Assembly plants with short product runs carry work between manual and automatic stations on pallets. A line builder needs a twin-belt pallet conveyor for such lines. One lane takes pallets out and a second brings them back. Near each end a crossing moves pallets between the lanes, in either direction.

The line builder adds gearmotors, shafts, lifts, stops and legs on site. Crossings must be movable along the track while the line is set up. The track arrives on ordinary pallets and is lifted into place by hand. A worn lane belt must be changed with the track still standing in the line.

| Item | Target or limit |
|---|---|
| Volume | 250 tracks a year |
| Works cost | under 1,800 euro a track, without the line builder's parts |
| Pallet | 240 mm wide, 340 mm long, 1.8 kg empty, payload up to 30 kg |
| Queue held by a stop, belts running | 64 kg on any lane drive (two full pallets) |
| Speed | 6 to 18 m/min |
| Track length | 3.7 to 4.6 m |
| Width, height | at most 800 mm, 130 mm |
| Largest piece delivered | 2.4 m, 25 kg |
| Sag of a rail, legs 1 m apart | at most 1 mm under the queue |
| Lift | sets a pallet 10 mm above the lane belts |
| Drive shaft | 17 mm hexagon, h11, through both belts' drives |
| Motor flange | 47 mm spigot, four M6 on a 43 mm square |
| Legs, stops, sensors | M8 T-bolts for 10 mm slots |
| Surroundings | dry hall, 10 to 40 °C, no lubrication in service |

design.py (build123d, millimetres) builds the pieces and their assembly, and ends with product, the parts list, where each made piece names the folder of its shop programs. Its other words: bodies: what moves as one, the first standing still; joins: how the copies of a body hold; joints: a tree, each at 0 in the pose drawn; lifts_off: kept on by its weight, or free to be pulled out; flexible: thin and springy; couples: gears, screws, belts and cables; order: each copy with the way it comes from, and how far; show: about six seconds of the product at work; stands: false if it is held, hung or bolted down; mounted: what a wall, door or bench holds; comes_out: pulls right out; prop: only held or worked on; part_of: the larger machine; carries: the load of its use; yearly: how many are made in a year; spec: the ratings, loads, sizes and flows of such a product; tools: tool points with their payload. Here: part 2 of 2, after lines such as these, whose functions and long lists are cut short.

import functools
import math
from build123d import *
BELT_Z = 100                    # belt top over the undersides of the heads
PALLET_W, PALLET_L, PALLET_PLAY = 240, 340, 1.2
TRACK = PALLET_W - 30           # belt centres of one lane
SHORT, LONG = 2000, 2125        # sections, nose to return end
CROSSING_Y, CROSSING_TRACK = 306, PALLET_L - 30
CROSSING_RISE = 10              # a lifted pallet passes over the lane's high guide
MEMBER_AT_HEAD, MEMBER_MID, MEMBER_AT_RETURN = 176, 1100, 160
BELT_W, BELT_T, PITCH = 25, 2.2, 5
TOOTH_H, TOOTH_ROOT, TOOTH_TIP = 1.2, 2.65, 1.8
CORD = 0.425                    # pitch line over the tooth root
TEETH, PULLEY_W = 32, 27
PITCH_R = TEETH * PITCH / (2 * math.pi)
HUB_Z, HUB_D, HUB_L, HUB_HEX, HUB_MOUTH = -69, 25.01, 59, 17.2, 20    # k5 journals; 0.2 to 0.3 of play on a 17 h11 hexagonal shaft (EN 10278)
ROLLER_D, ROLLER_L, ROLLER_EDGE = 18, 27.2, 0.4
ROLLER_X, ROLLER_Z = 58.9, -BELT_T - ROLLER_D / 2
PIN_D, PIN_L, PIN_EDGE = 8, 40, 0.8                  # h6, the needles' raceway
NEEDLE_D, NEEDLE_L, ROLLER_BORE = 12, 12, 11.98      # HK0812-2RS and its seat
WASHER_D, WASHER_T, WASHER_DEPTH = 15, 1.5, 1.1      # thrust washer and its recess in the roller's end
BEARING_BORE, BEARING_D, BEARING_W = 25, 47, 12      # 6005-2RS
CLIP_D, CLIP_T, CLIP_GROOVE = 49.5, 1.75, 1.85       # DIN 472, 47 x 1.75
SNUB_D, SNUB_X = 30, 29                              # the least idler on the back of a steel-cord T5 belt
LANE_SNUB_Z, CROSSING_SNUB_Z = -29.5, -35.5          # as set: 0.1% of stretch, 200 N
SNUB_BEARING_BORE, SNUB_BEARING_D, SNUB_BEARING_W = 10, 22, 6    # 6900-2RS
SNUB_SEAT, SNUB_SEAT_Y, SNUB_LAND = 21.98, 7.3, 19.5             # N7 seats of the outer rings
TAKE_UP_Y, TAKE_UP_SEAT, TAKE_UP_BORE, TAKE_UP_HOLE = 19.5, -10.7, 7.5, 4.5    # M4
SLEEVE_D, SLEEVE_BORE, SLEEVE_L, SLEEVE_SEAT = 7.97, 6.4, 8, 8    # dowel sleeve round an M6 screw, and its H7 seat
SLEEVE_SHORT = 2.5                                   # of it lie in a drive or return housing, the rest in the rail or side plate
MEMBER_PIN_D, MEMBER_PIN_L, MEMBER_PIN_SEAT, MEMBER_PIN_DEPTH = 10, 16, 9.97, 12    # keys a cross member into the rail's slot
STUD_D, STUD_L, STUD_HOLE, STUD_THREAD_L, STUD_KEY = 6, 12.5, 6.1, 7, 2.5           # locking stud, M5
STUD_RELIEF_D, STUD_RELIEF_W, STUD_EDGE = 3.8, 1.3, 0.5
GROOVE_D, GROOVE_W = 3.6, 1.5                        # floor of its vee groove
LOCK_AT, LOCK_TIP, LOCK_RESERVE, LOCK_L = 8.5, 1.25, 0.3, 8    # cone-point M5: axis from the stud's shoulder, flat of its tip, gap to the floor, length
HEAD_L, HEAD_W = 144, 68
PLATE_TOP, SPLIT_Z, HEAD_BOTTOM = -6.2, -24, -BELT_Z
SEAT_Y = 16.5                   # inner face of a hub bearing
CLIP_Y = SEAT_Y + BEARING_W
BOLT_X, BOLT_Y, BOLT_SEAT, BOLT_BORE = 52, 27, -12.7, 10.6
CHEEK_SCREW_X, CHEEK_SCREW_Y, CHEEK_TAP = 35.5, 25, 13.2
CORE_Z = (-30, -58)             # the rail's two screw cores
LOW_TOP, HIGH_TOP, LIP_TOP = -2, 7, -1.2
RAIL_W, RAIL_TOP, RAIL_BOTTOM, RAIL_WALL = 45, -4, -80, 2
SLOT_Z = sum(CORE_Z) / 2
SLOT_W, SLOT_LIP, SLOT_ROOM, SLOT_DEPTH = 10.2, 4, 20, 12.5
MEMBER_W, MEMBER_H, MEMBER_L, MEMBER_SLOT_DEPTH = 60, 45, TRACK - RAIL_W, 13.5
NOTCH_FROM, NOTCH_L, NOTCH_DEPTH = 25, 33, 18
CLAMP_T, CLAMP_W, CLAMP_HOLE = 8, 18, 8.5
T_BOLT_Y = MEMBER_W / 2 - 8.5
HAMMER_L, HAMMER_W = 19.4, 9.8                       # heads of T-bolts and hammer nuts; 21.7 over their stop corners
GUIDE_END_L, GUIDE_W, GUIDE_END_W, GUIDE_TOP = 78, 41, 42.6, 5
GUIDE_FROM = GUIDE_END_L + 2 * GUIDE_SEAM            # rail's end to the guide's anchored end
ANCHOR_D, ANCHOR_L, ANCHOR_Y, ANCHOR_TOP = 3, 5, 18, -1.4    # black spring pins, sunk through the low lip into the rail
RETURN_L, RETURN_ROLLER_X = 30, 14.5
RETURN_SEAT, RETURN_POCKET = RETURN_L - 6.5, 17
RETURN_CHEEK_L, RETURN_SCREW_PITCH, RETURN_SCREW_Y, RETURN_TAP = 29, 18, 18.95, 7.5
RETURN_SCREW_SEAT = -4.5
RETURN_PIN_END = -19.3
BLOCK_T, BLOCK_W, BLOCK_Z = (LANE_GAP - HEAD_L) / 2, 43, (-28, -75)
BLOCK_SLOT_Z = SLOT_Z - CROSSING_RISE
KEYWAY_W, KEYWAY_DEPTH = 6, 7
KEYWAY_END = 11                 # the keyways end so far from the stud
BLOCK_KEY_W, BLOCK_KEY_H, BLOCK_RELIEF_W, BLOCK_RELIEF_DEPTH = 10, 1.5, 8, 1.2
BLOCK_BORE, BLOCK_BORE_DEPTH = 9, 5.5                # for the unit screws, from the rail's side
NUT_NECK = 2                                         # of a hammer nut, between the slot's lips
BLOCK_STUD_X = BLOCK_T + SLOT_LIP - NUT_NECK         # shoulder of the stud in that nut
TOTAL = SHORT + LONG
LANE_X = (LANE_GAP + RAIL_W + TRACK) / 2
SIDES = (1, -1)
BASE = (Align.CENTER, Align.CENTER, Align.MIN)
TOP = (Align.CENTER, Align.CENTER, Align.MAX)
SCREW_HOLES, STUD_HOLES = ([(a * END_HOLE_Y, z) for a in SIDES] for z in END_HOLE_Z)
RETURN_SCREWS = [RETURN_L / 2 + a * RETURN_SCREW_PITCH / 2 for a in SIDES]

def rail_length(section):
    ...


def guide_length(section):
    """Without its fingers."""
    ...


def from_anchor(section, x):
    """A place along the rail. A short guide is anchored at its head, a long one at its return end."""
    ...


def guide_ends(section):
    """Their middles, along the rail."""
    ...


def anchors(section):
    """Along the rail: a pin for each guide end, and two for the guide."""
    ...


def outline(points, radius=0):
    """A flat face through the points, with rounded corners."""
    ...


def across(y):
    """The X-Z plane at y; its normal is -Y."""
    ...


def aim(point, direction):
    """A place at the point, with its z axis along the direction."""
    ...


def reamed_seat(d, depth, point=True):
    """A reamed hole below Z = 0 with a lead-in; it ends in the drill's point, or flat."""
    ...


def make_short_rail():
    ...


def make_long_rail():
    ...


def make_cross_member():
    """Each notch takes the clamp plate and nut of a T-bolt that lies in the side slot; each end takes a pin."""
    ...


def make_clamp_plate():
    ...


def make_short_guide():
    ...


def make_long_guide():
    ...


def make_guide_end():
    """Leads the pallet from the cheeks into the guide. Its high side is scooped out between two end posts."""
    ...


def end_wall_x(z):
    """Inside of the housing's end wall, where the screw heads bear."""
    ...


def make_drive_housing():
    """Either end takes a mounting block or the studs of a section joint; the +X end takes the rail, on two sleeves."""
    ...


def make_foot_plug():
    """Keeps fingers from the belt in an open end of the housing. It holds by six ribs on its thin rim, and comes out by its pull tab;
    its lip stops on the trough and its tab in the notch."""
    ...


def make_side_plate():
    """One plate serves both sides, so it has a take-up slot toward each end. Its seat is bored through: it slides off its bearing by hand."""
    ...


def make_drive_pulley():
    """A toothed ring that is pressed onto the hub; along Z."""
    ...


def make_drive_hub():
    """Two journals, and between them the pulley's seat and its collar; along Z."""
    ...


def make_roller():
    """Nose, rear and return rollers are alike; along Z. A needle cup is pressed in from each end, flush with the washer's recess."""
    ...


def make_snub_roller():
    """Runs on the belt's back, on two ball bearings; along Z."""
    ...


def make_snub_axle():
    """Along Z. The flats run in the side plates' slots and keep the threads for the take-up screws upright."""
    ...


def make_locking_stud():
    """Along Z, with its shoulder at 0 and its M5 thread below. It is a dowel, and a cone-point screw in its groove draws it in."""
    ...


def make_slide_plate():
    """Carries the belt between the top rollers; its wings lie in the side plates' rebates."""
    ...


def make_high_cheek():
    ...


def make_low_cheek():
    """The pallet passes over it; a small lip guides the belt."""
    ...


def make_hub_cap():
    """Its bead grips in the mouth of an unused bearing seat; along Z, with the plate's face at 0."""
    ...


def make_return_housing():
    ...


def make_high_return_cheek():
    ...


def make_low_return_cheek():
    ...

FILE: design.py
def make_mounting_block():
    """From a transverse unit's end (X = 0) to the rail; its key lies in the rail's slot.
    Two studs and two screws hold it on the unit. The block screw, from below, draws a third stud and its hammer nut against the slot's lips."""
    top, bottom = BLOCK_Z
    with BuildPart() as piece:
        with BuildSketch(Plane.YZ):
            with Locations((0, (top + bottom) / 2)):
                RectangleRounded(BLOCK_W, top - bottom, 1)
        extrude(amount=BLOCK_T)
        with Locations((BLOCK_T, 0, BLOCK_SLOT_Z)):
            Box(2 * BLOCK_KEY_H, BLOCK_W, BLOCK_KEY_W)
        with Locations((BLOCK_T + BLOCK_KEY_H, 0, BLOCK_SLOT_Z)):
            Box(2 * (BLOCK_KEY_H + BLOCK_RELIEF_DEPTH), BLOCK_RELIEF_W, BELT_Z, mode=Mode.SUBTRACT)
        with BuildSketch(Plane.YZ):
            with Locations(*(Pos(0, BLOCK_SLOT_Z) * Rot(0, 0, angle) * Pos(KEYWAY_END + BLOCK_W / 2, 0) for angle in (0, 90, 180))):
                SlotCenterToCenter(BLOCK_W, KEYWAY_W)
        extrude(amount=KEYWAY_DEPTH, mode=Mode.SUBTRACT)
        with Locations(*(aim((BLOCK_T + BLOCK_KEY_H, y, z), (1, 0, 0)) for y, z in SCREW_HOLES)):
            CounterBoreHole(2.75, BLOCK_BORE / 2, BLOCK_KEY_H + BLOCK_BORE_DEPTH, 2 * BLOCK_T)
        with Locations(*(aim((0, y, z), (-1, 0, 0)) for y, z in STUD_HOLES), aim((BLOCK_T - BLOCK_RELIEF_DEPTH, 0, BLOCK_SLOT_Z), (1, 0, 0))):
            add(reamed_seat(STUD_HOLE, BLOCK_T + 1, point=False), mode=Mode.SUBTRACT)
        with Locations((BLOCK_STUD_X - LOCK_AT, 0, BLOCK_SLOT_Z)):
            Cylinder(2.5, RAIL_W, align=TOP, mode=Mode.SUBTRACT)    # M5
    return piece.part


# ---------------------------------------------------------------- bought parts

def pitch_line(wheels):
    """The belt's pitch line round wheels (x, z, radius; negative where its back touches), from the first wheel's lowest point.
    Each stretch is (length, start point, start heading, radius), with radius 0 on a straight."""
    runs = []
    for (x, z, r), (x2, z2, r2) in zip(wheels, [*wheels[1:], wheels[0]]):
        apart = math.hypot(x2 - x, z2 - z)
        runs.append((math.atan2(z2 - z, x2 - x) - math.asin((r2 - r) / apart), math.sqrt(apart ** 2 - (r2 - r) ** 2)))
    on = lambda wheel, heading: (wheel[0] + wheel[2] * math.sin(heading), wheel[1] - wheel[2] * math.cos(heading))
    arc = lambda wheel, a, b: (abs(wheel[2]) * ((b - a) * math.copysign(1, wheel[2]) % math.tau), on(wheel, a), a, wheel[2])
    stretches, heading = [], 0
    for wheel, (leaves, length) in zip(wheels, runs):
        stretches += [arc(wheel, heading, leaves), (length, on(wheel, leaves), leaves, 0)]
        heading = leaves
    return [*stretches, arc(wheels[0], heading, 0)]


def belt_point(stretches, s, inward):
    """The point s along the pitch line, moved toward the toothed side."""
    for length, (x, z), heading, r in stretches:
        if s <= length + 1e-9:
            break
        s -= length
    turned = heading + (s / r if r else 0)
    if r:
        x, z = x + r * (math.sin(turned) - math.sin(heading)), z - r * (math.cos(turned) - math.cos(heading))
    else:
        x, z = x + s * math.cos(heading), z + s * math.sin(heading)
    return x - inward * math.sin(turned), z + inward * math.cos(turned)


def snub_z(section=None):
    return LANE_SNUB_Z if section else CROSSING_SNUB_Z


def belt_path(section=None):
    """Round the pulley, over the snub roller, under the rear roller, in a lane out to the return roller, and back over the nose roller."""
    over = ROLLER_D / 2 + TOOTH_H + CORD
    snub = (SNUB_X, snub_z(section), TOOTH_H + CORD - BELT_T - SNUB_D / 2)
    far = [(section - HEAD_L / 2 - RETURN_L + RETURN_ROLLER_X, ROLLER_Z, over)] if section else []
    return pitch_line([(0, HUB_Z, PITCH_R), snub, (ROLLER_X, ROLLER_Z, over), *far, (-ROLLER_X, ROLLER_Z, over)])


def belt_teeth(section=None):
    return int(sum(stretch[0] for stretch in belt_path(section)) / PITCH)


def belt(section=None):
    path, count = belt_path(section), belt_teeth(section)
    length, back = sum(stretch[0] for stretch in path), CORD + TOOTH_H - BELT_T
    root, tip = CORD - 0.02, CORD + TOOTH_H - 0.02
    tooth = ((-TOOTH_ROOT / 2, root), (-TOOTH_TIP / 2, tip), (TOOTH_TIP / 2, tip), (TOOTH_ROOT / 2, root))
    teeth = [belt_point(path, (k * length / count + s) % length, inward) for k in range(count) for s, inward in tooth]
    edges, s = [], 0
    for stretch, _, _, r in path:
        a, m, b = (belt_point(path, s + stretch * f, back) for f in (0, 0.5, 1))
        edges.append(Edge.make_three_point_arc(a, m, b) if r else Edge.make_line(a, b))
        s += stretch
    return Solid.extrude(across(BELT_W / 2) * Face(Wire(edges), [Wire.make_polygon(teeth)]), (0, -BELT_W, 0))


def ring(outside, inside, width):
    with BuildPart() as piece:
        Cylinder(outside / 2, width, align=BASE)
        Hole(inside / 2)
    return piece.part


def make_bearing_outer():
    """With its two lip seals, which lie a little below the ring's faces."""
    with BuildPart() as piece:
        add(ring(BEARING_D, 32.6, BEARING_W))
        with Locations((0, 0, 0), (0, 0, BEARING_W)):
            Cylinder(19.5, 0.8, mode=Mode.SUBTRACT)
    return piece.part


def make_needle_cup():
    with BuildPart() as piece:
        Cylinder(NEEDLE_D / 2, NEEDLE_L)
        chamfer(piece.edges().filter_by(GeomType.CIRCLE), 0.6)
        Hole(PIN_D / 2 + 0.03)
    return piece.part


def make_circlip():
    with BuildPart() as piece:
        with BuildSketch():
            Circle(CLIP_D / 2)
            with Locations((0.8, 0)):
                Circle(CLIP_D / 2 - 3.6, mode=Mode.SUBTRACT)
            with PolarLocations(CLIP_D / 2 - 4, 2, start_angle=-16, angular_range=64):
                Circle(3)
                Circle(1.25, mode=Mode.SUBTRACT)
            with Locations((CLIP_D / 2, 0)):
                Rectangle(20, 6.5, mode=Mode.SUBTRACT)
        extrude(amount=CLIP_T)
    return piece.part


def make_dowel():
    with BuildPart() as piece:
        Cylinder(PIN_D / 2, PIN_L)
        chamfer(piece.edges().filter_by(GeomType.CIRCLE), PIN_EDGE)
    return piece.part


def make_return_pin():
    """ISO 8735: a puller screws into the M5 hole in its outer end."""
    with BuildPart() as piece:
        add(make_dowel())
        with Locations((0, 0, PIN_L / 2)):
            Hole(2.5, 8)
    return piece.part


def make_member_pin():
    """ISO 2338."""
    with BuildPart() as piece:
        Cylinder(MEMBER_PIN_D / 2, MEMBER_PIN_L, align=BASE)
        chamfer(piece.edges().filter_by(GeomType.CIRCLE), 1)
    return piece.part


def make_anchor_pin():
    """ISO 8752 as fitted, with its slit closed."""
    with BuildPart() as piece:
        Cylinder(ANCHOR_D / 2, ANCHOR_L, align=TOP)
        chamfer(piece.edges().filter_by(GeomType.CIRCLE), 0.4)
        Hole(0.9)
    return piece.part


def make_dowel_sleeve():
    with BuildPart() as piece:
        Cylinder(SLEEVE_D / 2, SLEEVE_L, align=BASE)
        chamfer(piece.edges().filter_by(GeomType.CIRCLE), 0.5)
        Hole(SLEEVE_BORE / 2)
    return piece.part


def make_cone_screw():
    """ISO 4027 M5, with its tip at Z = 0."""
    cone = 2.5 - LOCK_TIP / 2
    with BuildPart() as piece:
        revolve(Plane.XZ * outline([(0, 0), (LOCK_TIP / 2, 0), (2.5, cone), (2.5, LOCK_L - 0.4), (2.1, LOCK_L), (0, LOCK_L)]), Axis.Z)
        with BuildSketch(Plane.XY.offset(LOCK_L)):
            RegularPolygon(STUD_KEY / 2, 6, major_radius=False)
        extrude(amount=-3, mode=Mode.SUBTRACT)
    return piece.part


def cap_screw(d, length):
    """ISO 4762."""
    head, key = {2.5: (4.5, 2), 4: (7, 3), 5: (8.5, 4), 6: (10, 5)}[d]
    with BuildPart() as piece:
        Cylinder(head / 2, d, align=BASE)
        Cylinder(d / 2, length, align=TOP)
        ends = piece.edges().filter_by(GeomType.CIRCLE).sort_by(Axis.Z)
        chamfer([ends[0], ends[-1]], min(d / 10, 0.6))
        with BuildSketch(Plane.XY.offset(d)):
            RegularPolygon(key / 2, 6, major_radius=False)
        extrude(amount=-0.55 * d, mode=Mode.SUBTRACT)
    return piece.part


def countersunk_screw(length):
    """ISO 10642 M5."""
    with BuildPart() as piece:
        revolve(Plane.XZ * outline([(0, 0), (5.6, 0), (2.5, -3.1), (2.5, 0.5 - length), (2, -length), (0, -length)]), Axis.Z)
        with BuildSketch():
            RegularPolygon(1.5, 6, major_radius=False)
        extrude(amount=-2.2, mode=Mode.SUBTRACT)
    return piece.part


def hammer_head():
    """Along X. Two corners are round, so that it turns a quarter in its slot; the other two then stop it against the tightening."""
    with BuildSketch() as head:
        Circle(HAMMER_L / 2)
        with Locations(*((side * HAMMER_L / 4, -side * HAMMER_L / 4) for side in SIDES)):
            Rectangle(HAMMER_L / 2, HAMMER_L / 2)
        Rectangle(HAMMER_L, HAMMER_W, mode=Mode.INTERSECT)
    return head.sketch


def make_t_bolt():
    """M8 x 50 for a 10 mm slot."""
    with BuildPart() as piece:
        extrude(hammer_head(), 4.8)
        Cylinder(4, 50, align=TOP)
        chamfer(piece.edges().sort_by(Axis.Z)[0], 0.6)
    return piece.part


def make_hammer_nut():
    """M5 for a 10 mm slot; it bears at Z = 0."""
    with BuildPart() as piece:
        extrude(hammer_head(), 5)
        Cylinder(HAMMER_W / 2 - 0.1, NUT_NECK, align=TOP)
        Hole(2.5)
    return piece.part


def make_flange_nut():
    """DIN 6923 M8."""
    with BuildPart() as piece:
        with BuildSketch():
            RegularPolygon(6.5, 6, major_radius=False)
        extrude(amount=8)
        revolve(Plane.XZ * outline([(0, 0), (8, 0), (8, 7.1), (6.4, 8), (0, 8)]), Axis.Z, mode=Mode.INTERSECT)
        revolve(Plane.XZ * outline([(0, 0), (8.95, 0), (8.95, 1.2), (6.4, 2.4), (0, 2.4)]), Axis.Z)
        Hole(4)
    return piece.part


def make_pallet():
    """A bought pallet, the conveyor's load: a plate on a frame whose long sides lie on the belts."""
    with BuildPart() as piece:
        with BuildSketch():
            RectangleRounded(PALLET_W, PALLET_L, 16)
            RectangleRounded(PALLET_W - 60, PALLET_L - 60, 6, mode=Mode.SUBTRACT)
        extrude(amount=20)
        chamfer(piece.faces().sort_by(Axis.Z)[0].outer_wire().edges(), 1)
        with BuildSketch(Plane.XY.offset(20)):
            RectangleRounded(PALLET_W - 8, PALLET_L - 8, 12)
            with GridLocations(PALLET_W - 90, PALLET_L - 90, 2, 2):
                Circle(6, mode=Mode.SUBTRACT)
        extrude(amount=5)
    return piece.part


# ---------------------------------------------------------------- places

SWAP = Rot(0, 0, 180)
OTHER_LANE = Pos(0, TOTAL, 0) * SWAP
LEFT = [Pos(-LANE_X, y, BELT_Z) * Rot(0, 0, 90) for y in (0, SHORT)]
# Left near, right far, left far, right near. A section's X runs from its heads to its return ends, its +Y to the outer rail.
SECTIONS = [(turn * place, length) for place, length in zip(LEFT, (SHORT, LONG)) for turn in (Pos(), OTHER_LANE)]
NOTCH_SIDES = [(1, -1, 1), (1, 1, 1), (1, 1, -1), (1, -1, 1)]    # the way that each member's notches look
# A strand is one rail with its belt: place, section length, side of the high guide.
STRANDS = [(place * Pos(0, side * TRACK / 2, 0), length, side) for place, length in SECTIONS for side in SIDES]
UNITS = [(turn * Pos(0, CROSSING_Y + k * CROSSING_TRACK, BELT_Z + CROSSING_RISE), 2 * k - 1) for turn in (Pos(), OTHER_LANE) for k in (0, 1)]
HEADS = [(place * Pos(HEAD_L / 2, 0, 0), side) for place, _, side in STRANDS] + UNITS
LANE_HEADS = len(STRANDS)
# Each section is finished, shipped and lifted alone, and stands on its own legs. Two studs in each of these heads
# enter the return end of the section before, where two screws from below lock them
JOINT_HEADS = range(LANE_HEADS // 2, LANE_HEADS)
RETURNS = [(place * Pos(length - RETURN_L, 0, 0), side) for place, length, side in STRANDS]


def facing(side):
    return Pos() if side > 0 else SWAP


def axle(x, z, y=0):
    """Z along the head's Y, X along its X."""
    return Pos(x, y, z) * Rot(-90, 0, 0)


def guide_x(length):
    """The middle of a guide."""
    return HEAD_L + from_anchor(length, GUIDE_FROM + guide_length(length) / 2)


def under(stud):
    """The tip of the cone-point screw that locks a stud from below."""
    return aim((stud * Pos(0, 0, LOCK_AT)).position - Vector(0, 0, GROOVE_D / 2 + LOCK_RESERVE), (0, 0, -1))


PLATES = [head * facing(side) for head, _ in HEADS for side in SIDES]
BLOCKS = [unit * facing(side) * Pos(HEAD_L / 2, 0, 0) for unit, _ in UNITS for side in SIDES]
HEAD_ROLLERS = {"nose": -ROLLER_X, "rear": ROLLER_X}
SNUBS = [head * axle(SNUB_X, snub_z(h < LANE_HEADS)) for h, (head, _) in enumerate(HEADS)]
ROLLERS = [(h, kind, head * axle(x, ROLLER_Z)) for h, (head, _) in enumerate(HEADS) for kind, x in HEAD_ROLLERS.items()]
ROLLERS += [(h, "return", place * axle(RETURN_ROLLER_X, ROLLER_Z)) for h, (place, _) in enumerate(RETURNS)]
MEMBERS = [place * Pos(x, 0, SLOT_Z) * Rot(0, 0, -90 * way) for (place, length), ways in zip(SECTIONS, NOTCH_SIDES)
           for x, way in zip((MEMBER_AT_HEAD, MEMBER_MID, length - MEMBER_AT_RETURN), ways)]
# Z toward the rail, X upright, at the rail's face.
CLAMPS = [member * Plane(origin=(side * MEMBER_L / 2, T_BOLT_Y, 0), x_dir=(0, 0, 1), z_dir=(side, 0, 0)).location for member in MEMBERS for side in SIDES]
# Z out of the part that holds it, at its shoulder: in the joint heads, in the hammer nuts, and in the ends of the transverse units.
JOINT_STUDS = [HEADS[h][0] * aim((-HEAD_L / 2, y, z), (-1, 0, 0)) for h in JOINT_HEADS for y, z in STUD_HOLES]
BLOCK_STUDS = [block * aim((BLOCK_STUD_X, 0, BLOCK_SLOT_Z), (-1, 0, 0)) for block in BLOCKS]
UNIT_STUDS = [block * aim((0, y, z), (1, 0, 0)) for block in BLOCKS for y, z in STUD_HOLES]
STUDS = JOINT_STUDS + BLOCK_STUDS + UNIT_STUDS
# Z into the rail or side plate, at the joint face: four in each rail, then one under each side plate.
SLEEVES = [place * aim((x, 0, z), (way, 0, 0)) for place, length, _ in STRANDS for x, way in ((HEAD_L, 1), (length - RETURN_L, -1)) for z in CORE_Z]
SLEEVES += [plate * Pos(BOLT_X, BOLT_Y, SPLIT_Z) for plate in PLATES]
CAPPED = [3, 7, 11, 15, 18, 21]    # side plates without a shaft or motor
PALLET_Y = TOTAL - RETURN_L - GUIDE_END_L - 5 - PALLET_L / 2

if __name__ == "__main__":
    short_rail, long_rail, short_guide, long_guide, guide_end = make_short_rail(), make_long_rail(), make_short_guide(), make_long_guide(), make_guide_end()
    cross_member, clamp_plate, mounting_block = make_cross_member(), make_clamp_plate(), make_mounting_block()
    drive_housing, side_plate, drive_hub, drive_pulley, roller = make_drive_housing(), make_side_plate(), make_drive_hub(), make_drive_pulley(), make_roller()
    slide_plate, high_cheek, low_cheek, hub_cap, foot_plug = make_slide_plate(), make_high_cheek(), make_low_cheek(), make_hub_cap(), make_foot_plug()
    return_housing, high_return_cheek, low_return_cheek = make_return_housing(), make_high_return_cheek(), make_low_return_cheek()
    snub_roller, snub_axle, locking_stud = make_snub_roller(), make_snub_axle(), make_locking_stud()
    short_belt, long_belt, cross_belt = belt(SHORT), belt(LONG), belt()
    outer_ring, inner_ring, needle_cup = make_bearing_outer(), ring(32, BEARING_BORE, BEARING_W), make_needle_cup()
    circlip, dowel, t_bolt, hammer_nut, flange_nut = make_circlip(), make_dowel(), make_t_bolt(), make_hammer_nut(), make_flange_nut()
    snub_outer, snub_inner = ring(SNUB_BEARING_D, 14.4, SNUB_BEARING_W), ring(13.8, SNUB_BEARING_BORE, SNUB_BEARING_W)
    thrust_washer, return_pin, member_pin, dowel_sleeve = ring(WASHER_D, PIN_D + 0.2, WASHER_T), make_return_pin(), make_member_pin(), make_dowel_sleeve()
    plate_screw, return_screw, take_up_screw = cap_screw(6, 25), cap_screw(6, 40), cap_screw(4, 30)
    unit_screw, cone_screw, return_cheek_screw = cap_screw(5, 16), make_cone_screw(), cap_screw(2.5, 8)
    high_screw, low_screw, anchor_pin = countersunk_screw(25), countersunk_screw(16), make_anchor_pin()
    outward = lambda z, side: aim((0, 0, side * z), (0, 0, side))

    assembly = Compound(children=[
        *[place * Pos(HEAD_L, 0, 0) * short_rail for place, length, _ in STRANDS if length == SHORT],  # Short rail
        *[place * Pos(HEAD_L, 0, 0) * long_rail for place, length, _ in STRANDS if length == LONG],  # Long rail
        *[place * Pos(guide_x(length), 0, 0) * facing(side) * short_guide for place, length, side in STRANDS if length == SHORT],  # Short guide
        *[place * Pos(guide_x(length), 0, 0) * facing(side) * long_guide for place, length, side in STRANDS if length == LONG],  # Long guide
        *[place * Pos(HEAD_L + x, 0, 0) * facing(side) * guide_end for place, length, side in STRANDS for x in guide_ends(length)],  # Guide end
        *[place * Pos(HEAD_L + x, -side * ANCHOR_Y, ANCHOR_TOP) * anchor_pin for place, length, side in STRANDS for x in anchors(length)],  # Anchor pin
        *[head * short_belt for head, _ in HEADS[:4]],  # Short lane belt
        *[head * long_belt for head, _ in HEADS[4:LANE_HEADS]],  # Long lane belt
        *[unit * cross_belt for unit, _ in UNITS],  # Transverse belt
        *[member * cross_member for member in MEMBERS],  # Cross member
        *[member * aim((side * (MEMBER_L / 2 - MEMBER_PIN_DEPTH), 0, 0), (side, 0, 0)) * member_pin for member in MEMBERS for side in SIDES],  # Member pin
        *[clamp * Pos(0, 0, -NOTCH_FROM - CLAMP_T / 2) * Rot(0, 90, 0) * clamp_plate for clamp in CLAMPS],  # Clamp plate
        *[clamp * Pos(0, 0, SLOT_LIP) * t_bolt for clamp in CLAMPS],  # T bolt
        *[clamp * Pos(0, 0, -NOTCH_FROM - CLAMP_T) * Rot(180, 0, 0) * flange_nut for clamp in CLAMPS],  # Flange nut
        *[head * drive_housing for head, _ in HEADS],  # Drive housing
        *[place * Pos(0, 0, -SLEEVE_SHORT) * dowel_sleeve for place in SLEEVES],  # Dowel sleeve
        *[head * aim((end_wall_x(z) - 0.03, 0, z), (-1, 0, 0)) * plate_screw for head, _ in HEADS[:LANE_HEADS] for z in CORE_Z],  # Rail screw
        *[plate * side_plate for plate in PLATES],  # Side plate
        *[plate * axle(0, HUB_Z, SEAT_Y) * outer_ring for plate in PLATES],  # Bearing outer ring
        *[plate * axle(0, HUB_Z, SEAT_Y) * inner_ring for plate in PLATES],  # Bearing inner ring
        *[plate * axle(0, HUB_Z, CLIP_Y + 0.05) * Rot(0, 0, 140) * circlip for plate in PLATES],  # Circlip
        *[head * axle(0, HUB_Z) * drive_hub for head, _ in HEADS],  # Drive hub
        *[head * axle(0, HUB_Z) * drive_pulley for head, _ in HEADS],  # Drive pulley
        *[place * roller for _, _, place in ROLLERS],  # Roller
        *[place * Pos(0, 0, side * (ROLLER_L / 2 - WASHER_DEPTH - NEEDLE_L / 2)) * needle_cup for _, _, place in ROLLERS for side in SIDES],  # Needle cup
        *[place * outward(ROLLER_L / 2 - WASHER_DEPTH, side) * thrust_washer for _, _, place in ROLLERS for side in SIDES],  # Thrust washer
        *[place * dowel for _, kind, place in ROLLERS if kind != "return"],  # Dowel
        *[place * Pos(0, 0, RETURN_PIN_END + PIN_L / 2) * return_pin for _, kind, place in ROLLERS if kind == "return"],  # Return pin
        *[place * snub_roller for place in SNUBS],  # Snub roller
        *[place * snub_axle for place in SNUBS],  # Snub axle
        *[place * outward(SNUB_SEAT_Y, side) * snub_outer for place in SNUBS for side in SIDES],  # Snub bearing outer ring
        *[place * outward(SNUB_SEAT_Y, side) * snub_inner for place in SNUBS for side in SIDES],  # Snub bearing inner ring
        *[head * Pos(SNUB_X, side * TAKE_UP_Y, TAKE_UP_SEAT) * take_up_screw for head, _ in HEADS for side in SIDES],  # Take-up screw
        *[head * slide_plate for head, _ in HEADS],  # Slide plate
        *[plate * Pos(side * BOLT_X, BOLT_Y, BOLT_SEAT) * plate_screw for plate in PLATES for side in SIDES],  # Plate screw
        *[head * facing(side) * high_cheek for head, side in HEADS],  # High cheek
        *[head * facing(-side) * low_cheek for head, side in HEADS],  # Low cheek
        *[head * Pos(a * CHEEK_SCREW_X, side * CHEEK_SCREW_Y, HIGH_TOP) * high_screw for head, side in HEADS for a in SIDES],  # High cheek screw
        *[head * Pos(a * CHEEK_SCREW_X, -side * CHEEK_SCREW_Y, LOW_TOP) * low_screw for head, side in HEADS for a in SIDES],  # Low cheek screw
        *[PLATES[k] * axle(0, HUB_Z, HEAD_W / 2) * hub_cap for k in CAPPED],  # Hub cap
        *[head * facing(side) * foot_plug for head, _ in HEADS for side in SIDES],  # Foot plug
        *[place * return_housing for place, _ in RETURNS],  # Return housing
        *[place * aim((RETURN_SEAT, 0, z), (1, 0, 0)) * return_screw for place, _ in RETURNS for z in CORE_Z],  # Return screw
        *[place * Pos(RETURN_L / 2, 0, 0) * facing(side) * high_return_cheek for place, side in RETURNS],  # High return cheek
        *[place * Pos(RETURN_L / 2, 0, 0) * facing(-side) * low_return_cheek for place, side in RETURNS],  # Low return cheek
        *[place * Pos(x, side * RETURN_SCREW_Y, RETURN_SCREW_SEAT) * return_cheek_screw for place, _ in RETURNS for side in SIDES for x in RETURN_SCREWS],  # Return cheek screw
        *[stud * locking_stud for stud in STUDS],  # Locking stud
        *[under(stud) * cone_screw for stud in JOINT_STUDS],  # Joint screw
        *[block * mounting_block for block in BLOCKS],  # Mounting block
        *[under(stud) * cone_screw for stud in BLOCK_STUDS],  # Block screw
        *[block * Pos(BLOCK_T + SLOT_LIP, 0, BLOCK_SLOT_Z) * Rot(0, 90, 0) * hammer_nut for block in BLOCKS],  # Hammer nut
        *[block * aim((BLOCK_T - BLOCK_BORE_DEPTH, y, z), (1, 0, 0)) * unit_screw for block in BLOCKS for y, z in SCREW_HOLES],  # Unit screw
        Pos(-LANE_X, PALLET_Y, BELT_Z) * make_pallet(),  # Pallet-1
    ])


# ---------------------------------------------------------------- product

AXES = [f"{section} {rail_name}" for section in ("left near", "right far", "left far", "right near") for rail_name in ("outer", "inner")]
AXES += [f"{crossing} crossing {unit}" for crossing in ("near", "far") for unit in ("outer", "inner")]
RAILS = [f"{size} rail-{k}" for size in ("Short", "Long") for k in range(1, 5)]
GUIDES = [f"{size} guide-{k}" for size in ("Short", "Long") for k in range(1, 5)]
BELTS = [f"{size} belt-{k}" for size in ("Short lane", "Long lane", "Transverse") for k in range(1, 5)]
SHOW_SPEED, SHOW_SECONDS = 300, 6.4    # mm/s: 18 m/min


def copies(piece, k, each=1):
    """The copies of a piece that belong to the k-th owner, counted from 0."""
    return [f"{piece}-{k * each + n + 1}" for n in range(each)]


def spot(place, *point):
    return [round(v, 3) for v in (place * Pos(*point)).position]


def way(place, *direction):
    return [round(v, 6) for v in (place * Pos(*direction)).position - place.position]


def put(names, place, direction, travel, **more):
    return {"put": names, "from": way(place, *direction), "travel": travel, **more}


def twisted_in(name, place):
    """A hammer head goes into its slot lengthwise and is turned a quarter."""
    return put([name], place, (0, 0, -1), 12, turn={"at": spot(place, 0, 0, 0), "axis": way(place, 0, 0, 1), "angle": -90})


def rollers_of(h, *kinds):
    return [k for k, (owner, kind, _) in enumerate(ROLLERS) if owner == h and kind in kinds]


def studs(first, count):
    """Screws so many locking studs in, from the one with that place in STUDS."""
    return put([f"Locking stud-{first + n + 1}" for n in range(count)], STUDS[first], (0, 0, 1), 12)


def bearing(name, k):
    return copies(f"{name} outer ring", k) + copies(f"{name} inner ring", k)


def roller_group(k):
    place = ROLLERS[k][2]
    ends = [put([copy], place, (0, 0, side), 15) for piece in ("Needle cup", "Thrust washer") for copy, side in zip(copies(piece, k, 2), SIDES)]
    return {"group": f"roller {k + 1}", "steps": [{"put": copies("Roller", k)}, *ends]}


def snub_group(h):
    return {"group": f"snub {h + 1}", "steps": [
        {"put": copies("Snub roller", h)}, put(bearing("Snub bearing", 2 * h), SNUBS[h], (0, 0, 1), 10),
        put(copies("Snub axle", h), SNUBS[h], (0, 0, -1), 45), put(bearing("Snub bearing", 2 * h + 1), SNUBS[h], (0, 0, -1), 20)]}


def wheel_group(h):
    head = HEADS[h][0]
    return {"group": f"wheel {h + 1}", "steps": [
        {"put": copies("Drive hub", h)}, put(copies("Drive pulley", h), head, (0, 1, 0), 45),
        *(put(bearing("Bearing", p), PLATES[p], (0, 1, 0), 20) for p in (2 * h, 2 * h + 1))]}


def plate_group(p):
    return {"group": f"plate {p + 1}", "steps": [{"put": copies("Side plate", p)}, put(copies("Circlip", p), PLATES[p], (0, 1, 0), 8)]}


def cartridge_group(h):
    """Pulley and rollers between two side plates. Nothing is pressed here, and a transverse belt goes on slack, with the snub roller low."""
    head, rollers, open_side, up = HEADS[h][0], rollers_of(h, *HEAD_ROLLERS), (0, -1, 0), (0, 0, 1)
    transverse = h >= LANE_HEADS
    return {"group": f"cartridge {h + 1}", "steps": [
        plate_group(2 * h), plate_group(2 * h + 1), *map(roller_group, rollers), snub_group(h), wheel_group(h),
        {"put": [f"@plate {2 * h + 1}"]},
        put([f"Dowel-{k + 1}" for k in rollers], head, open_side, 10),
        put([f"@wheel {h + 1}"], head, open_side, 55),
        *(put([f"@roller {k + 1}"], head, open_side, 45) for k in rollers),
        put([f"@snub {h + 1}"], head, open_side, 55),
        *([put([BELTS[h]], head, open_side, 45), put(copies("Slide plate", h), head, open_side, 50)] if transverse else []),
        put([f"@plate {2 * h + 2}"], head, open_side, 25),
        put(copies("Take-up screw", h, 2), head, up, 40),
        *([] if transverse else [put(copies("Slide plate", h), head, up, 10)])]}

def head_steps(h):
    """The cartridge goes down onto its two sleeves. A lane belt is drawn through the rail and welded slack; the take-up is set before the cheeks go on."""
    head, up = HEADS[h][0], (0, 0, 1)
    return [
        cartridge_group(h),
        put(copies("Dowel sleeve", 2 * LANE_HEADS + h, 2), head, up, 10),
        put([f"@cartridge {h + 1}"], head, up, 110),
        put(copies("Plate screw", h, 4), head, up, 35),
        *([{"put": [BELTS[h]], "in_place": "threaded"}] if h < LANE_HEADS else []),
        put(copies("High cheek", h) + copies("Low cheek", h), head, up, 15),
        put(copies("High cheek screw", h, 2) + copies("Low cheek screw", h, 2), head, up, 25),
        *(put(copies("Hub cap", k), PLATES[p], (0, 1, 0), 6) for k, p in enumerate(CAPPED) if p // 2 == h),
        put(copies("Foot plug", h, 2), head, (0, 0, -1), 25)]


def clamps_of(h):
    """The three T-bolt clamps on a strand's rail."""
    rail_side = Vector(spot(STRANDS[h][0], 0, 0, 0)).X
    return [k for k in range(6 * (h // 2), 6 * (h // 2) + 6) if abs(CLAMPS[k].position.X - rail_side) < RAIL_W]


def strand_group(h):
    """One rail, complete with its head, return end and belt."""
    place, length, _ = STRANDS[h]
    (k,), (first, last), up = rollers_of(h, "return"), copies("Guide end", h, 2), (0, 0, 1)
    return {"group": f"strand {h + 1}", "steps": [
        {"group": f"return end {h + 1}", "steps": [
            roller_group(k), {"put": copies("Return housing", h)},
            put([f"@roller {k + 1}"], place, up, 25), put(copies("Return pin", h), place, (0, 1, 0), 45)]},
        {"put": [RAILS[h]]},
        put([GUIDES[h]], place, (1, 0, 0), rail_length(length)),
        put([first], place, (-1, 0, 0), GUIDE_END_L + 5), put([last], place, (1, 0, 0), GUIDE_END_L + 5),
        put(copies("Anchor pin", h, 4), place, up, 10),
        put(copies("Dowel sleeve", 2 * h, 2), place, (-1, 0, 0), 10), put(copies("Dowel sleeve", 2 * h + 1, 2), place, (1, 0, 0), 10),
        put(copies("Drive housing", h), place, (-1, 0, 0), 20),
        put(copies("Rail screw", h, 2), place, (-1, 0, 0), 30),
        put([f"@return end {h + 1}"], place, (1, 0, 0), 20),
        put(copies("Return screw", h, 2), place, (1, 0, 0), 50),
        *head_steps(h),
        *([studs(2 * JOINT_HEADS.index(h), 2)] if h in JOINT_HEADS else []),
        put(copies("High return cheek", h) + copies("Low return cheek", h), place, up, 15),
        put(copies("Return cheek screw", h, 4), place, up, 25),
        *(twisted_in(f"T bolt-{c + 1}", CLAMPS[c]) for c in clamps_of(h))]}


def member_group(m):
    pins = [put([pin], MEMBERS[m], (side, 0, 0), 15) for pin, side in zip(copies("Member pin", m, 2), SIDES)]
    return {"group": f"member {m + 1}", "steps": [{"put": copies("Cross member", m)}, *pins]}


def section_group(s):
    """The pins set the two rails level. A setting bar through both hubs lines the heads up while the flange nuts are tightened."""
    place, inward = SECTIONS[s][0], (0, -1, 0)
    into_notch = lambda name, c, along: {"put": [f"{name}-{c + 1}"], "path": [way(CLAMPS[c], 0, 0, -along), way(MEMBERS[c // 2], 0, 25, 0)]}
    return {"group": f"section {s + 1}", "steps": [
        strand_group(2 * s), strand_group(2 * s + 1), *map(member_group, range(3 * s, 3 * s + 3)),
        {"put": [f"@strand {2 * s + 1}"]},
        *(put([f"@member {m + 1}"], place, inward, 55) for m in range(3 * s, 3 * s + 3)),
        put([f"@strand {2 * s + 2}"], place, inward, 55),
        *(into_notch(name, c, along) for c in range(6 * s, 6 * s + 6) for name, along in (("Clamp plate", 22), ("Flange nut", 14)))]}


def blocks_of(lane):
    """Lane 0 is the left one."""
    return [b for b, block in enumerate(BLOCKS) if (block.position.X > 0) == bool(lane)]


def lane_group(lane):
    place = SECTIONS[lane][0]
    steps = [
        section_group(lane), section_group(lane + 2),
        {"put": [f"@section {lane + 1}"]},
        put([f"@section {lane + 3}"], place, (1, 0, 0), 30),
        put(copies("Joint screw", lane, 4), place, (0, 0, -1), 12)]
    for b in blocks_of(lane):
        steps += [twisted_in(f"Hammer nut-{b + 1}", BLOCKS[b] * aim((BLOCK_T, 0, BLOCK_SLOT_Z), (1, 0, 0))), studs(len(JOINT_STUDS) + b, 1)]
    return {"group": f"lane {lane + 1}", "steps": steps}


def unit_group(u):
    """A transverse unit, complete with its two blocks. It slides along the rails until its block screws are tightened."""
    steps = [{"put": copies("Drive housing", LANE_HEADS + u)}]
    for b in (2 * u, 2 * u + 1):
        steps += [studs(len(JOINT_STUDS) + len(BLOCK_STUDS) + 2 * b, 2),
                  put(copies("Mounting block", b), BLOCKS[b], (1, 0, 0), 20), put(copies("Unit screw", b, 2), BLOCKS[b], (1, 0, 0), 25)]
    return {"group": f"unit {u + 1}", "steps": [*steps, *head_steps(LANE_HEADS + u)]}


def block_screws(lane):
    return {"put": [f"Block screw-{b + 1}" for b in blocks_of(lane)], "from": [0, 0, -1], "travel": 25}


def made(folder, material, finish):
    return {"folder": folder, "material": material, "finish": finish}


def screw(name):
    return {"bought": name, "finish": "zinc steel"}


def thread(male, d, start, end):
    return [{"male": male, "d": d, "pitch": {5: 0.8, 8: 1.25}[d], "from": [0, 0, start], "to": [0, 0, end]}]


def bought_belt(section, kind):
    length = belt_teeth(section) * PITCH
    return {"bought": f"toothed belt 25 T5/{length}, polyurethane with steel cords and antistatic fabric, {kind}", "material": "TPU",
            "finish": "#232326 rubber", "grams": round(0.06 * length)}


ANODISED, CAST, BLACK = "#dcdddf aluminium", "#8f8c86 aluminium", "#1b1b1d plastic"
ROLLER_JOINTS = [f"{AXES[h]} {kind} roller" for h, kind, _ in ROLLERS]
SNUB_JOINTS = [f"{name} snub roller" for name in AXES]
CONE_SCREW = {**screw(f"cone-point set screw ISO 4027 M5x{LOCK_L}"), "material": "bolt steel 23MnB4", "grams": 0.8, "threads": thread(True, 5, 2, LOCK_L)}

product = {
    "name": "Twin-belt pallet conveyor, two lanes with two crossings",
    "yearly": 250,
    "part_of": "pallet transfer line",
    "stands": False, "mounted": RAILS,
    "pieces": {
        "Short rail": made("short_rail", "aluminium 6063-T6", ANODISED),
        "Long rail": made("long_rail", "aluminium 6063-T6", ANODISED),
        "Cross member": made("cross_member", "aluminium 6063-T6", ANODISED),
        "Clamp plate": made("clamp_plate", "aluminium 6061-T6", "aluminium"),
        "Short guide": made("short_guide", "HDPE", BLACK),
        "Long guide": made("long_guide", "HDPE", BLACK),
        "Guide end": made("guide_end", "PA6", BLACK),
        "Drive housing": made("drive_housing", "aluminium A380", CAST),
        "Side plate": made("side_plate", "aluminium A380", CAST),
        "Drive hub": made("drive_hub", "steel C45", "steel"),
        "Drive pulley": made("drive_pulley", "sintered steel", "steel"),
        "Roller": made("roller", "free-cutting steel 11SMnPb30", "zinc steel"),
        "Snub roller": made("snub_roller", "free-cutting steel 11SMnPb30", "zinc steel"),
        "Snub axle": made("snub_axle", "free-cutting steel 11SMnPb30", "zinc steel"),
        "Locking stud": {**made("locking_stud", "steel C45", "zinc steel"), "threads": thread(True, 5, -STUD_RELIEF_W, -STUD_THREAD_L)},
        "Slide plate": made("slide_plate", "HDPE", BLACK),
        "High cheek": made("high_cheek", "PA6-GF30", BLACK),
        "Low cheek": made("low_cheek", "PA6-GF30", BLACK),
        "Hub cap": made("hub_cap", "TPE", BLACK),
        "Foot plug": made("foot_plug", "TPU", BLACK),
        "Return housing": made("return_housing", "aluminium A380", "#1b1b1d paint"),
        "High return cheek": made("high_return_cheek", "PA6-GF30", BLACK),
        "Low return cheek": made("low_return_cheek", "PA6-GF30", BLACK),
        "Mounting block": made("mounting_block", "aluminium 6061-T6", "#b4b6b2 aluminium"),
        # With its take-up slack, and return end and guide off, a lane belt lifts out of the rail's open top uncut.
        "Short lane belt": bought_belt(SHORT, "open length, welded endless in place"),
        "Long lane belt": bought_belt(LONG, "open length, welded endless in place"),
        "Transverse belt": bought_belt(None, "cast endless"),
        "Bearing outer ring": {"bought": "BEARING 6005", "finish": "blackened steel"},
        "Bearing inner ring": {"bought": "BEARING 6005", "finish": "blackened steel"},
        "Snub bearing outer ring": {"bought": "BEARING 6900", "finish": "steel"},
        "Snub bearing inner ring": {"bought": "BEARING 6900", "finish": "steel"},
        "Circlip": {"bought": "internal circlip DIN 472 47x1.75", "material": "spring steel", "finish": "blackened steel", "grams": 6, "flexible": True},
        "Needle cup": {"bought": "drawn cup needle bearing HK0812-2RS, sealed on both sides and greased for life", "material": "bearing steel 100Cr6", "finish": "steel", "grams": 3.3},
        "Thrust washer": {"bought": "polymer thrust washer 8 x 15 x 1.5, dry-running", "material": "acetal (POM)", "finish": "dark grey plastic", "grams": 0.3},
        "Dowel": {"bought": "hardened dowel pin DIN 6325 8h6x40", "material": "bearing steel 100Cr6", "finish": "steel", "grams": 16},
        "Return pin": {"bought": "hardened pull-out dowel pin ISO 8735 8h6x40, tapped M5, without vent flat", "material": "bearing steel 100Cr6", "finish": "steel", "grams": 14},
        "Anchor pin": {"bought": "slotted spring pin ISO 8752 3x5, black", "material": "spring steel", "finish": "blackened steel", "grams": 0.2},
        "Member pin": {"bought": "ISO2338 10x16", "finish": "steel"},
        "Dowel sleeve": {"bought": "dowel sleeve 8 x 6.4 x 8 for an M6 screw", "material": "steel C45", "finish": "zinc steel", "grams": 1},
        "T bolt": {**screw("hammer-head T-bolt M8x50 for slot 10"), "material": "bolt steel 23MnB4", "grams": 24, "threads": thread(True, 8, -10, -50)},
        "Flange nut": {**screw("serrated flange nut DIN 6923 M8"), "material": "bolt steel 23MnB4", "grams": 7, "threads": thread(False, 8, 0, 8)},
        "Hammer nut": {**screw("hammer nut M5 for slot 10"), "material": "bolt steel 23MnB4", "grams": 7, "threads": thread(False, 5, -NUT_NECK, 5)},
        # All screws are fitted with medium-strength threadlocker.
        "Rail screw": screw("ISO4762 M6x25"),
        "Plate screw": screw("ISO4762 M6x25"),
        "Return screw": screw("ISO4762 M6x40"),
        "Take-up screw": screw("ISO4762 M4x30"),
        "Joint screw": CONE_SCREW,
        "Unit screw": screw("ISO4762 M5x16"),
        "Block screw": CONE_SCREW,
        "Return cheek screw": screw("ISO4762 M2.5x8"),
        "High cheek screw": screw("ISO10642 M5x25"),
        "Low cheek screw": screw("ISO10642 M5x16"),
        "Pallet": {"bought": "workpiece pallet 240 x 340, aluminium plate on a polyamide frame", "material": "aluminium 6061-T6", "finish": "#a9acb0 aluminium",
                   "grams": 1800, "prop": True},
    },
    "bodies": {
        "frame": RAILS,
        **{f"{name} pulley": copies("Drive hub", h) + copies("Drive pulley", h) + copies("Bearing inner ring", h, 2) for h, name in enumerate(AXES)},
        **{name: copies("Roller", k) + copies("Needle cup", k, 2) + copies("Thrust washer", k, 2) for k, name in enumerate(ROLLER_JOINTS)},
        **{name: copies("Snub roller", h) + copies("Snub bearing outer ring", h, 2) for h, name in enumerate(SNUB_JOINTS)},
        "pallet": ["Pallet-1"],
    },
    "joins": [
        *([f"Drive pulley-{h + 1}", f"Drive hub-{h + 1}", "press"] for h in range(len(HEADS))),
        *([f"Bearing inner ring-{p + 1}", f"Drive hub-{p // 2 + 1}", "press"] for p in range(len(PLATES))),
        *([f"Circlip-{p + 1}", f"Side plate-{p + 1}", "snap"] for p in range(len(PLATES))),
        *([f"Hub cap-{k + 1}", f"Side plate-{p + 1}", "press"] for k, p in enumerate(CAPPED)),
        *([plug, f"Drive housing-{h + 1}", "press"] for h in range(len(HEADS)) for plug in copies("Foot plug", h, 2)),
        *([cup, f"Roller-{k + 1}", "press"] for k in range(len(ROLLERS)) for cup in copies("Needle cup", k, 2)),
        *([outer, f"Snub roller-{h + 1}", "press"] for h in range(len(HEADS)) for outer in copies("Snub bearing outer ring", h, 2)),
        *([f"Return pin-{h + 1}", f"Return housing-{h + 1}", "press"] for h in range(LANE_HEADS)),
        *([pin, rail_name, "press"] for h, rail_name in enumerate(RAILS) for pin in copies("Anchor pin", h, 4)),
        *([pin, f"Cross member-{m + 1}", "press"] for m in range(len(MEMBERS)) for pin in copies("Member pin", m, 2)),
    ],
    # Positive turns draw the loaded run toward the head's nose, 160 mm a turn. The hubs are the inputs: no motor is fitted.
    "joints": [
        *({"name": name, "type": "hinge", "on": "frame", "moves": f"{name} pulley", "at": spot(head, 0, 0, HUB_Z), "axis": way(head, 0, -1, 0)}
          for name, (head, _) in zip(AXES, HEADS)),
        *({"name": name, "type": "hinge", "on": "frame", "moves": name, "at": spot(place, 0, 0, 0), "axis": way(place, 0, 0, -1)}
          for name, place in zip(ROLLER_JOINTS + SNUB_JOINTS, [place for _, _, place in ROLLERS] + SNUBS)),
        {"name": "pallet travel", "type": "slide", "on": "frame", "moves": "pallet", "at": [-LANE_X, PALLET_Y, BELT_Z], "axis": [0, -1, 0],
         "range": [PALLET_Y + PALLET_L / 2 - TOTAL, PALLET_Y - PALLET_L / 2], "lifts_off": True, "comes_out": True},
    ],
    "couples": [
        *({"follows": name, "drive": AXES[h], "between": [f"Roller-{k + 1}", f"Drive pulley-{h + 1}"], "belt": BELTS[h]}
          for k, (name, (h, _, _)) in enumerate(zip(ROLLER_JOINTS, ROLLERS))),
        *({"follows": name, "drive": AXES[h], "between": [f"Snub roller-{h + 1}", f"Drive pulley-{h + 1}"], "belt": BELTS[h], "crossed": True}
          for h, name in enumerate(SNUB_JOINTS)),
    ],
    "order": [
        lane_group(0), lane_group(1), *map(unit_group, range(len(UNITS))),
        {"put": ["@lane 1"]},
        *({"put": [f"@unit {u + 1}"], "from": [1, 0, 0], "travel": 20} for u in range(len(UNITS))),
        block_screws(0),
        {"put": ["@lane 2"], "from": [1, 0, 0], "travel": 30},
        block_screws(1),
        {"put": ["Pallet-1"], "from": [0, 0, 1], "travel": 30},
    ],
    "show": [{"move": {"pallet travel": SHOW_SPEED * SHOW_SECONDS,
                       **{name: SHOW_SPEED * SHOW_SECONDS / (TEETH * PITCH) * 360 * (-1 if h >= LANE_HEADS else 1) for h, name in enumerate(AXES)}},
              "seconds": SHOW_SECONDS, "steady": True}],
    "tools": [{"on": "Pallet-1", "at": [-LANE_X, PALLET_Y, BELT_Z + 25], "payload_kg": 30}],
    "carries": [{"on": ["Pallet-1"], "newtons": 300}],
    "spec": {"grams": 72000, "size": [TOTAL, 2 * LANE_X + TRACK + HEAD_W, None],
             "loads": [{"joint": AXES[0], "newton_metres": 9.5}]},
}
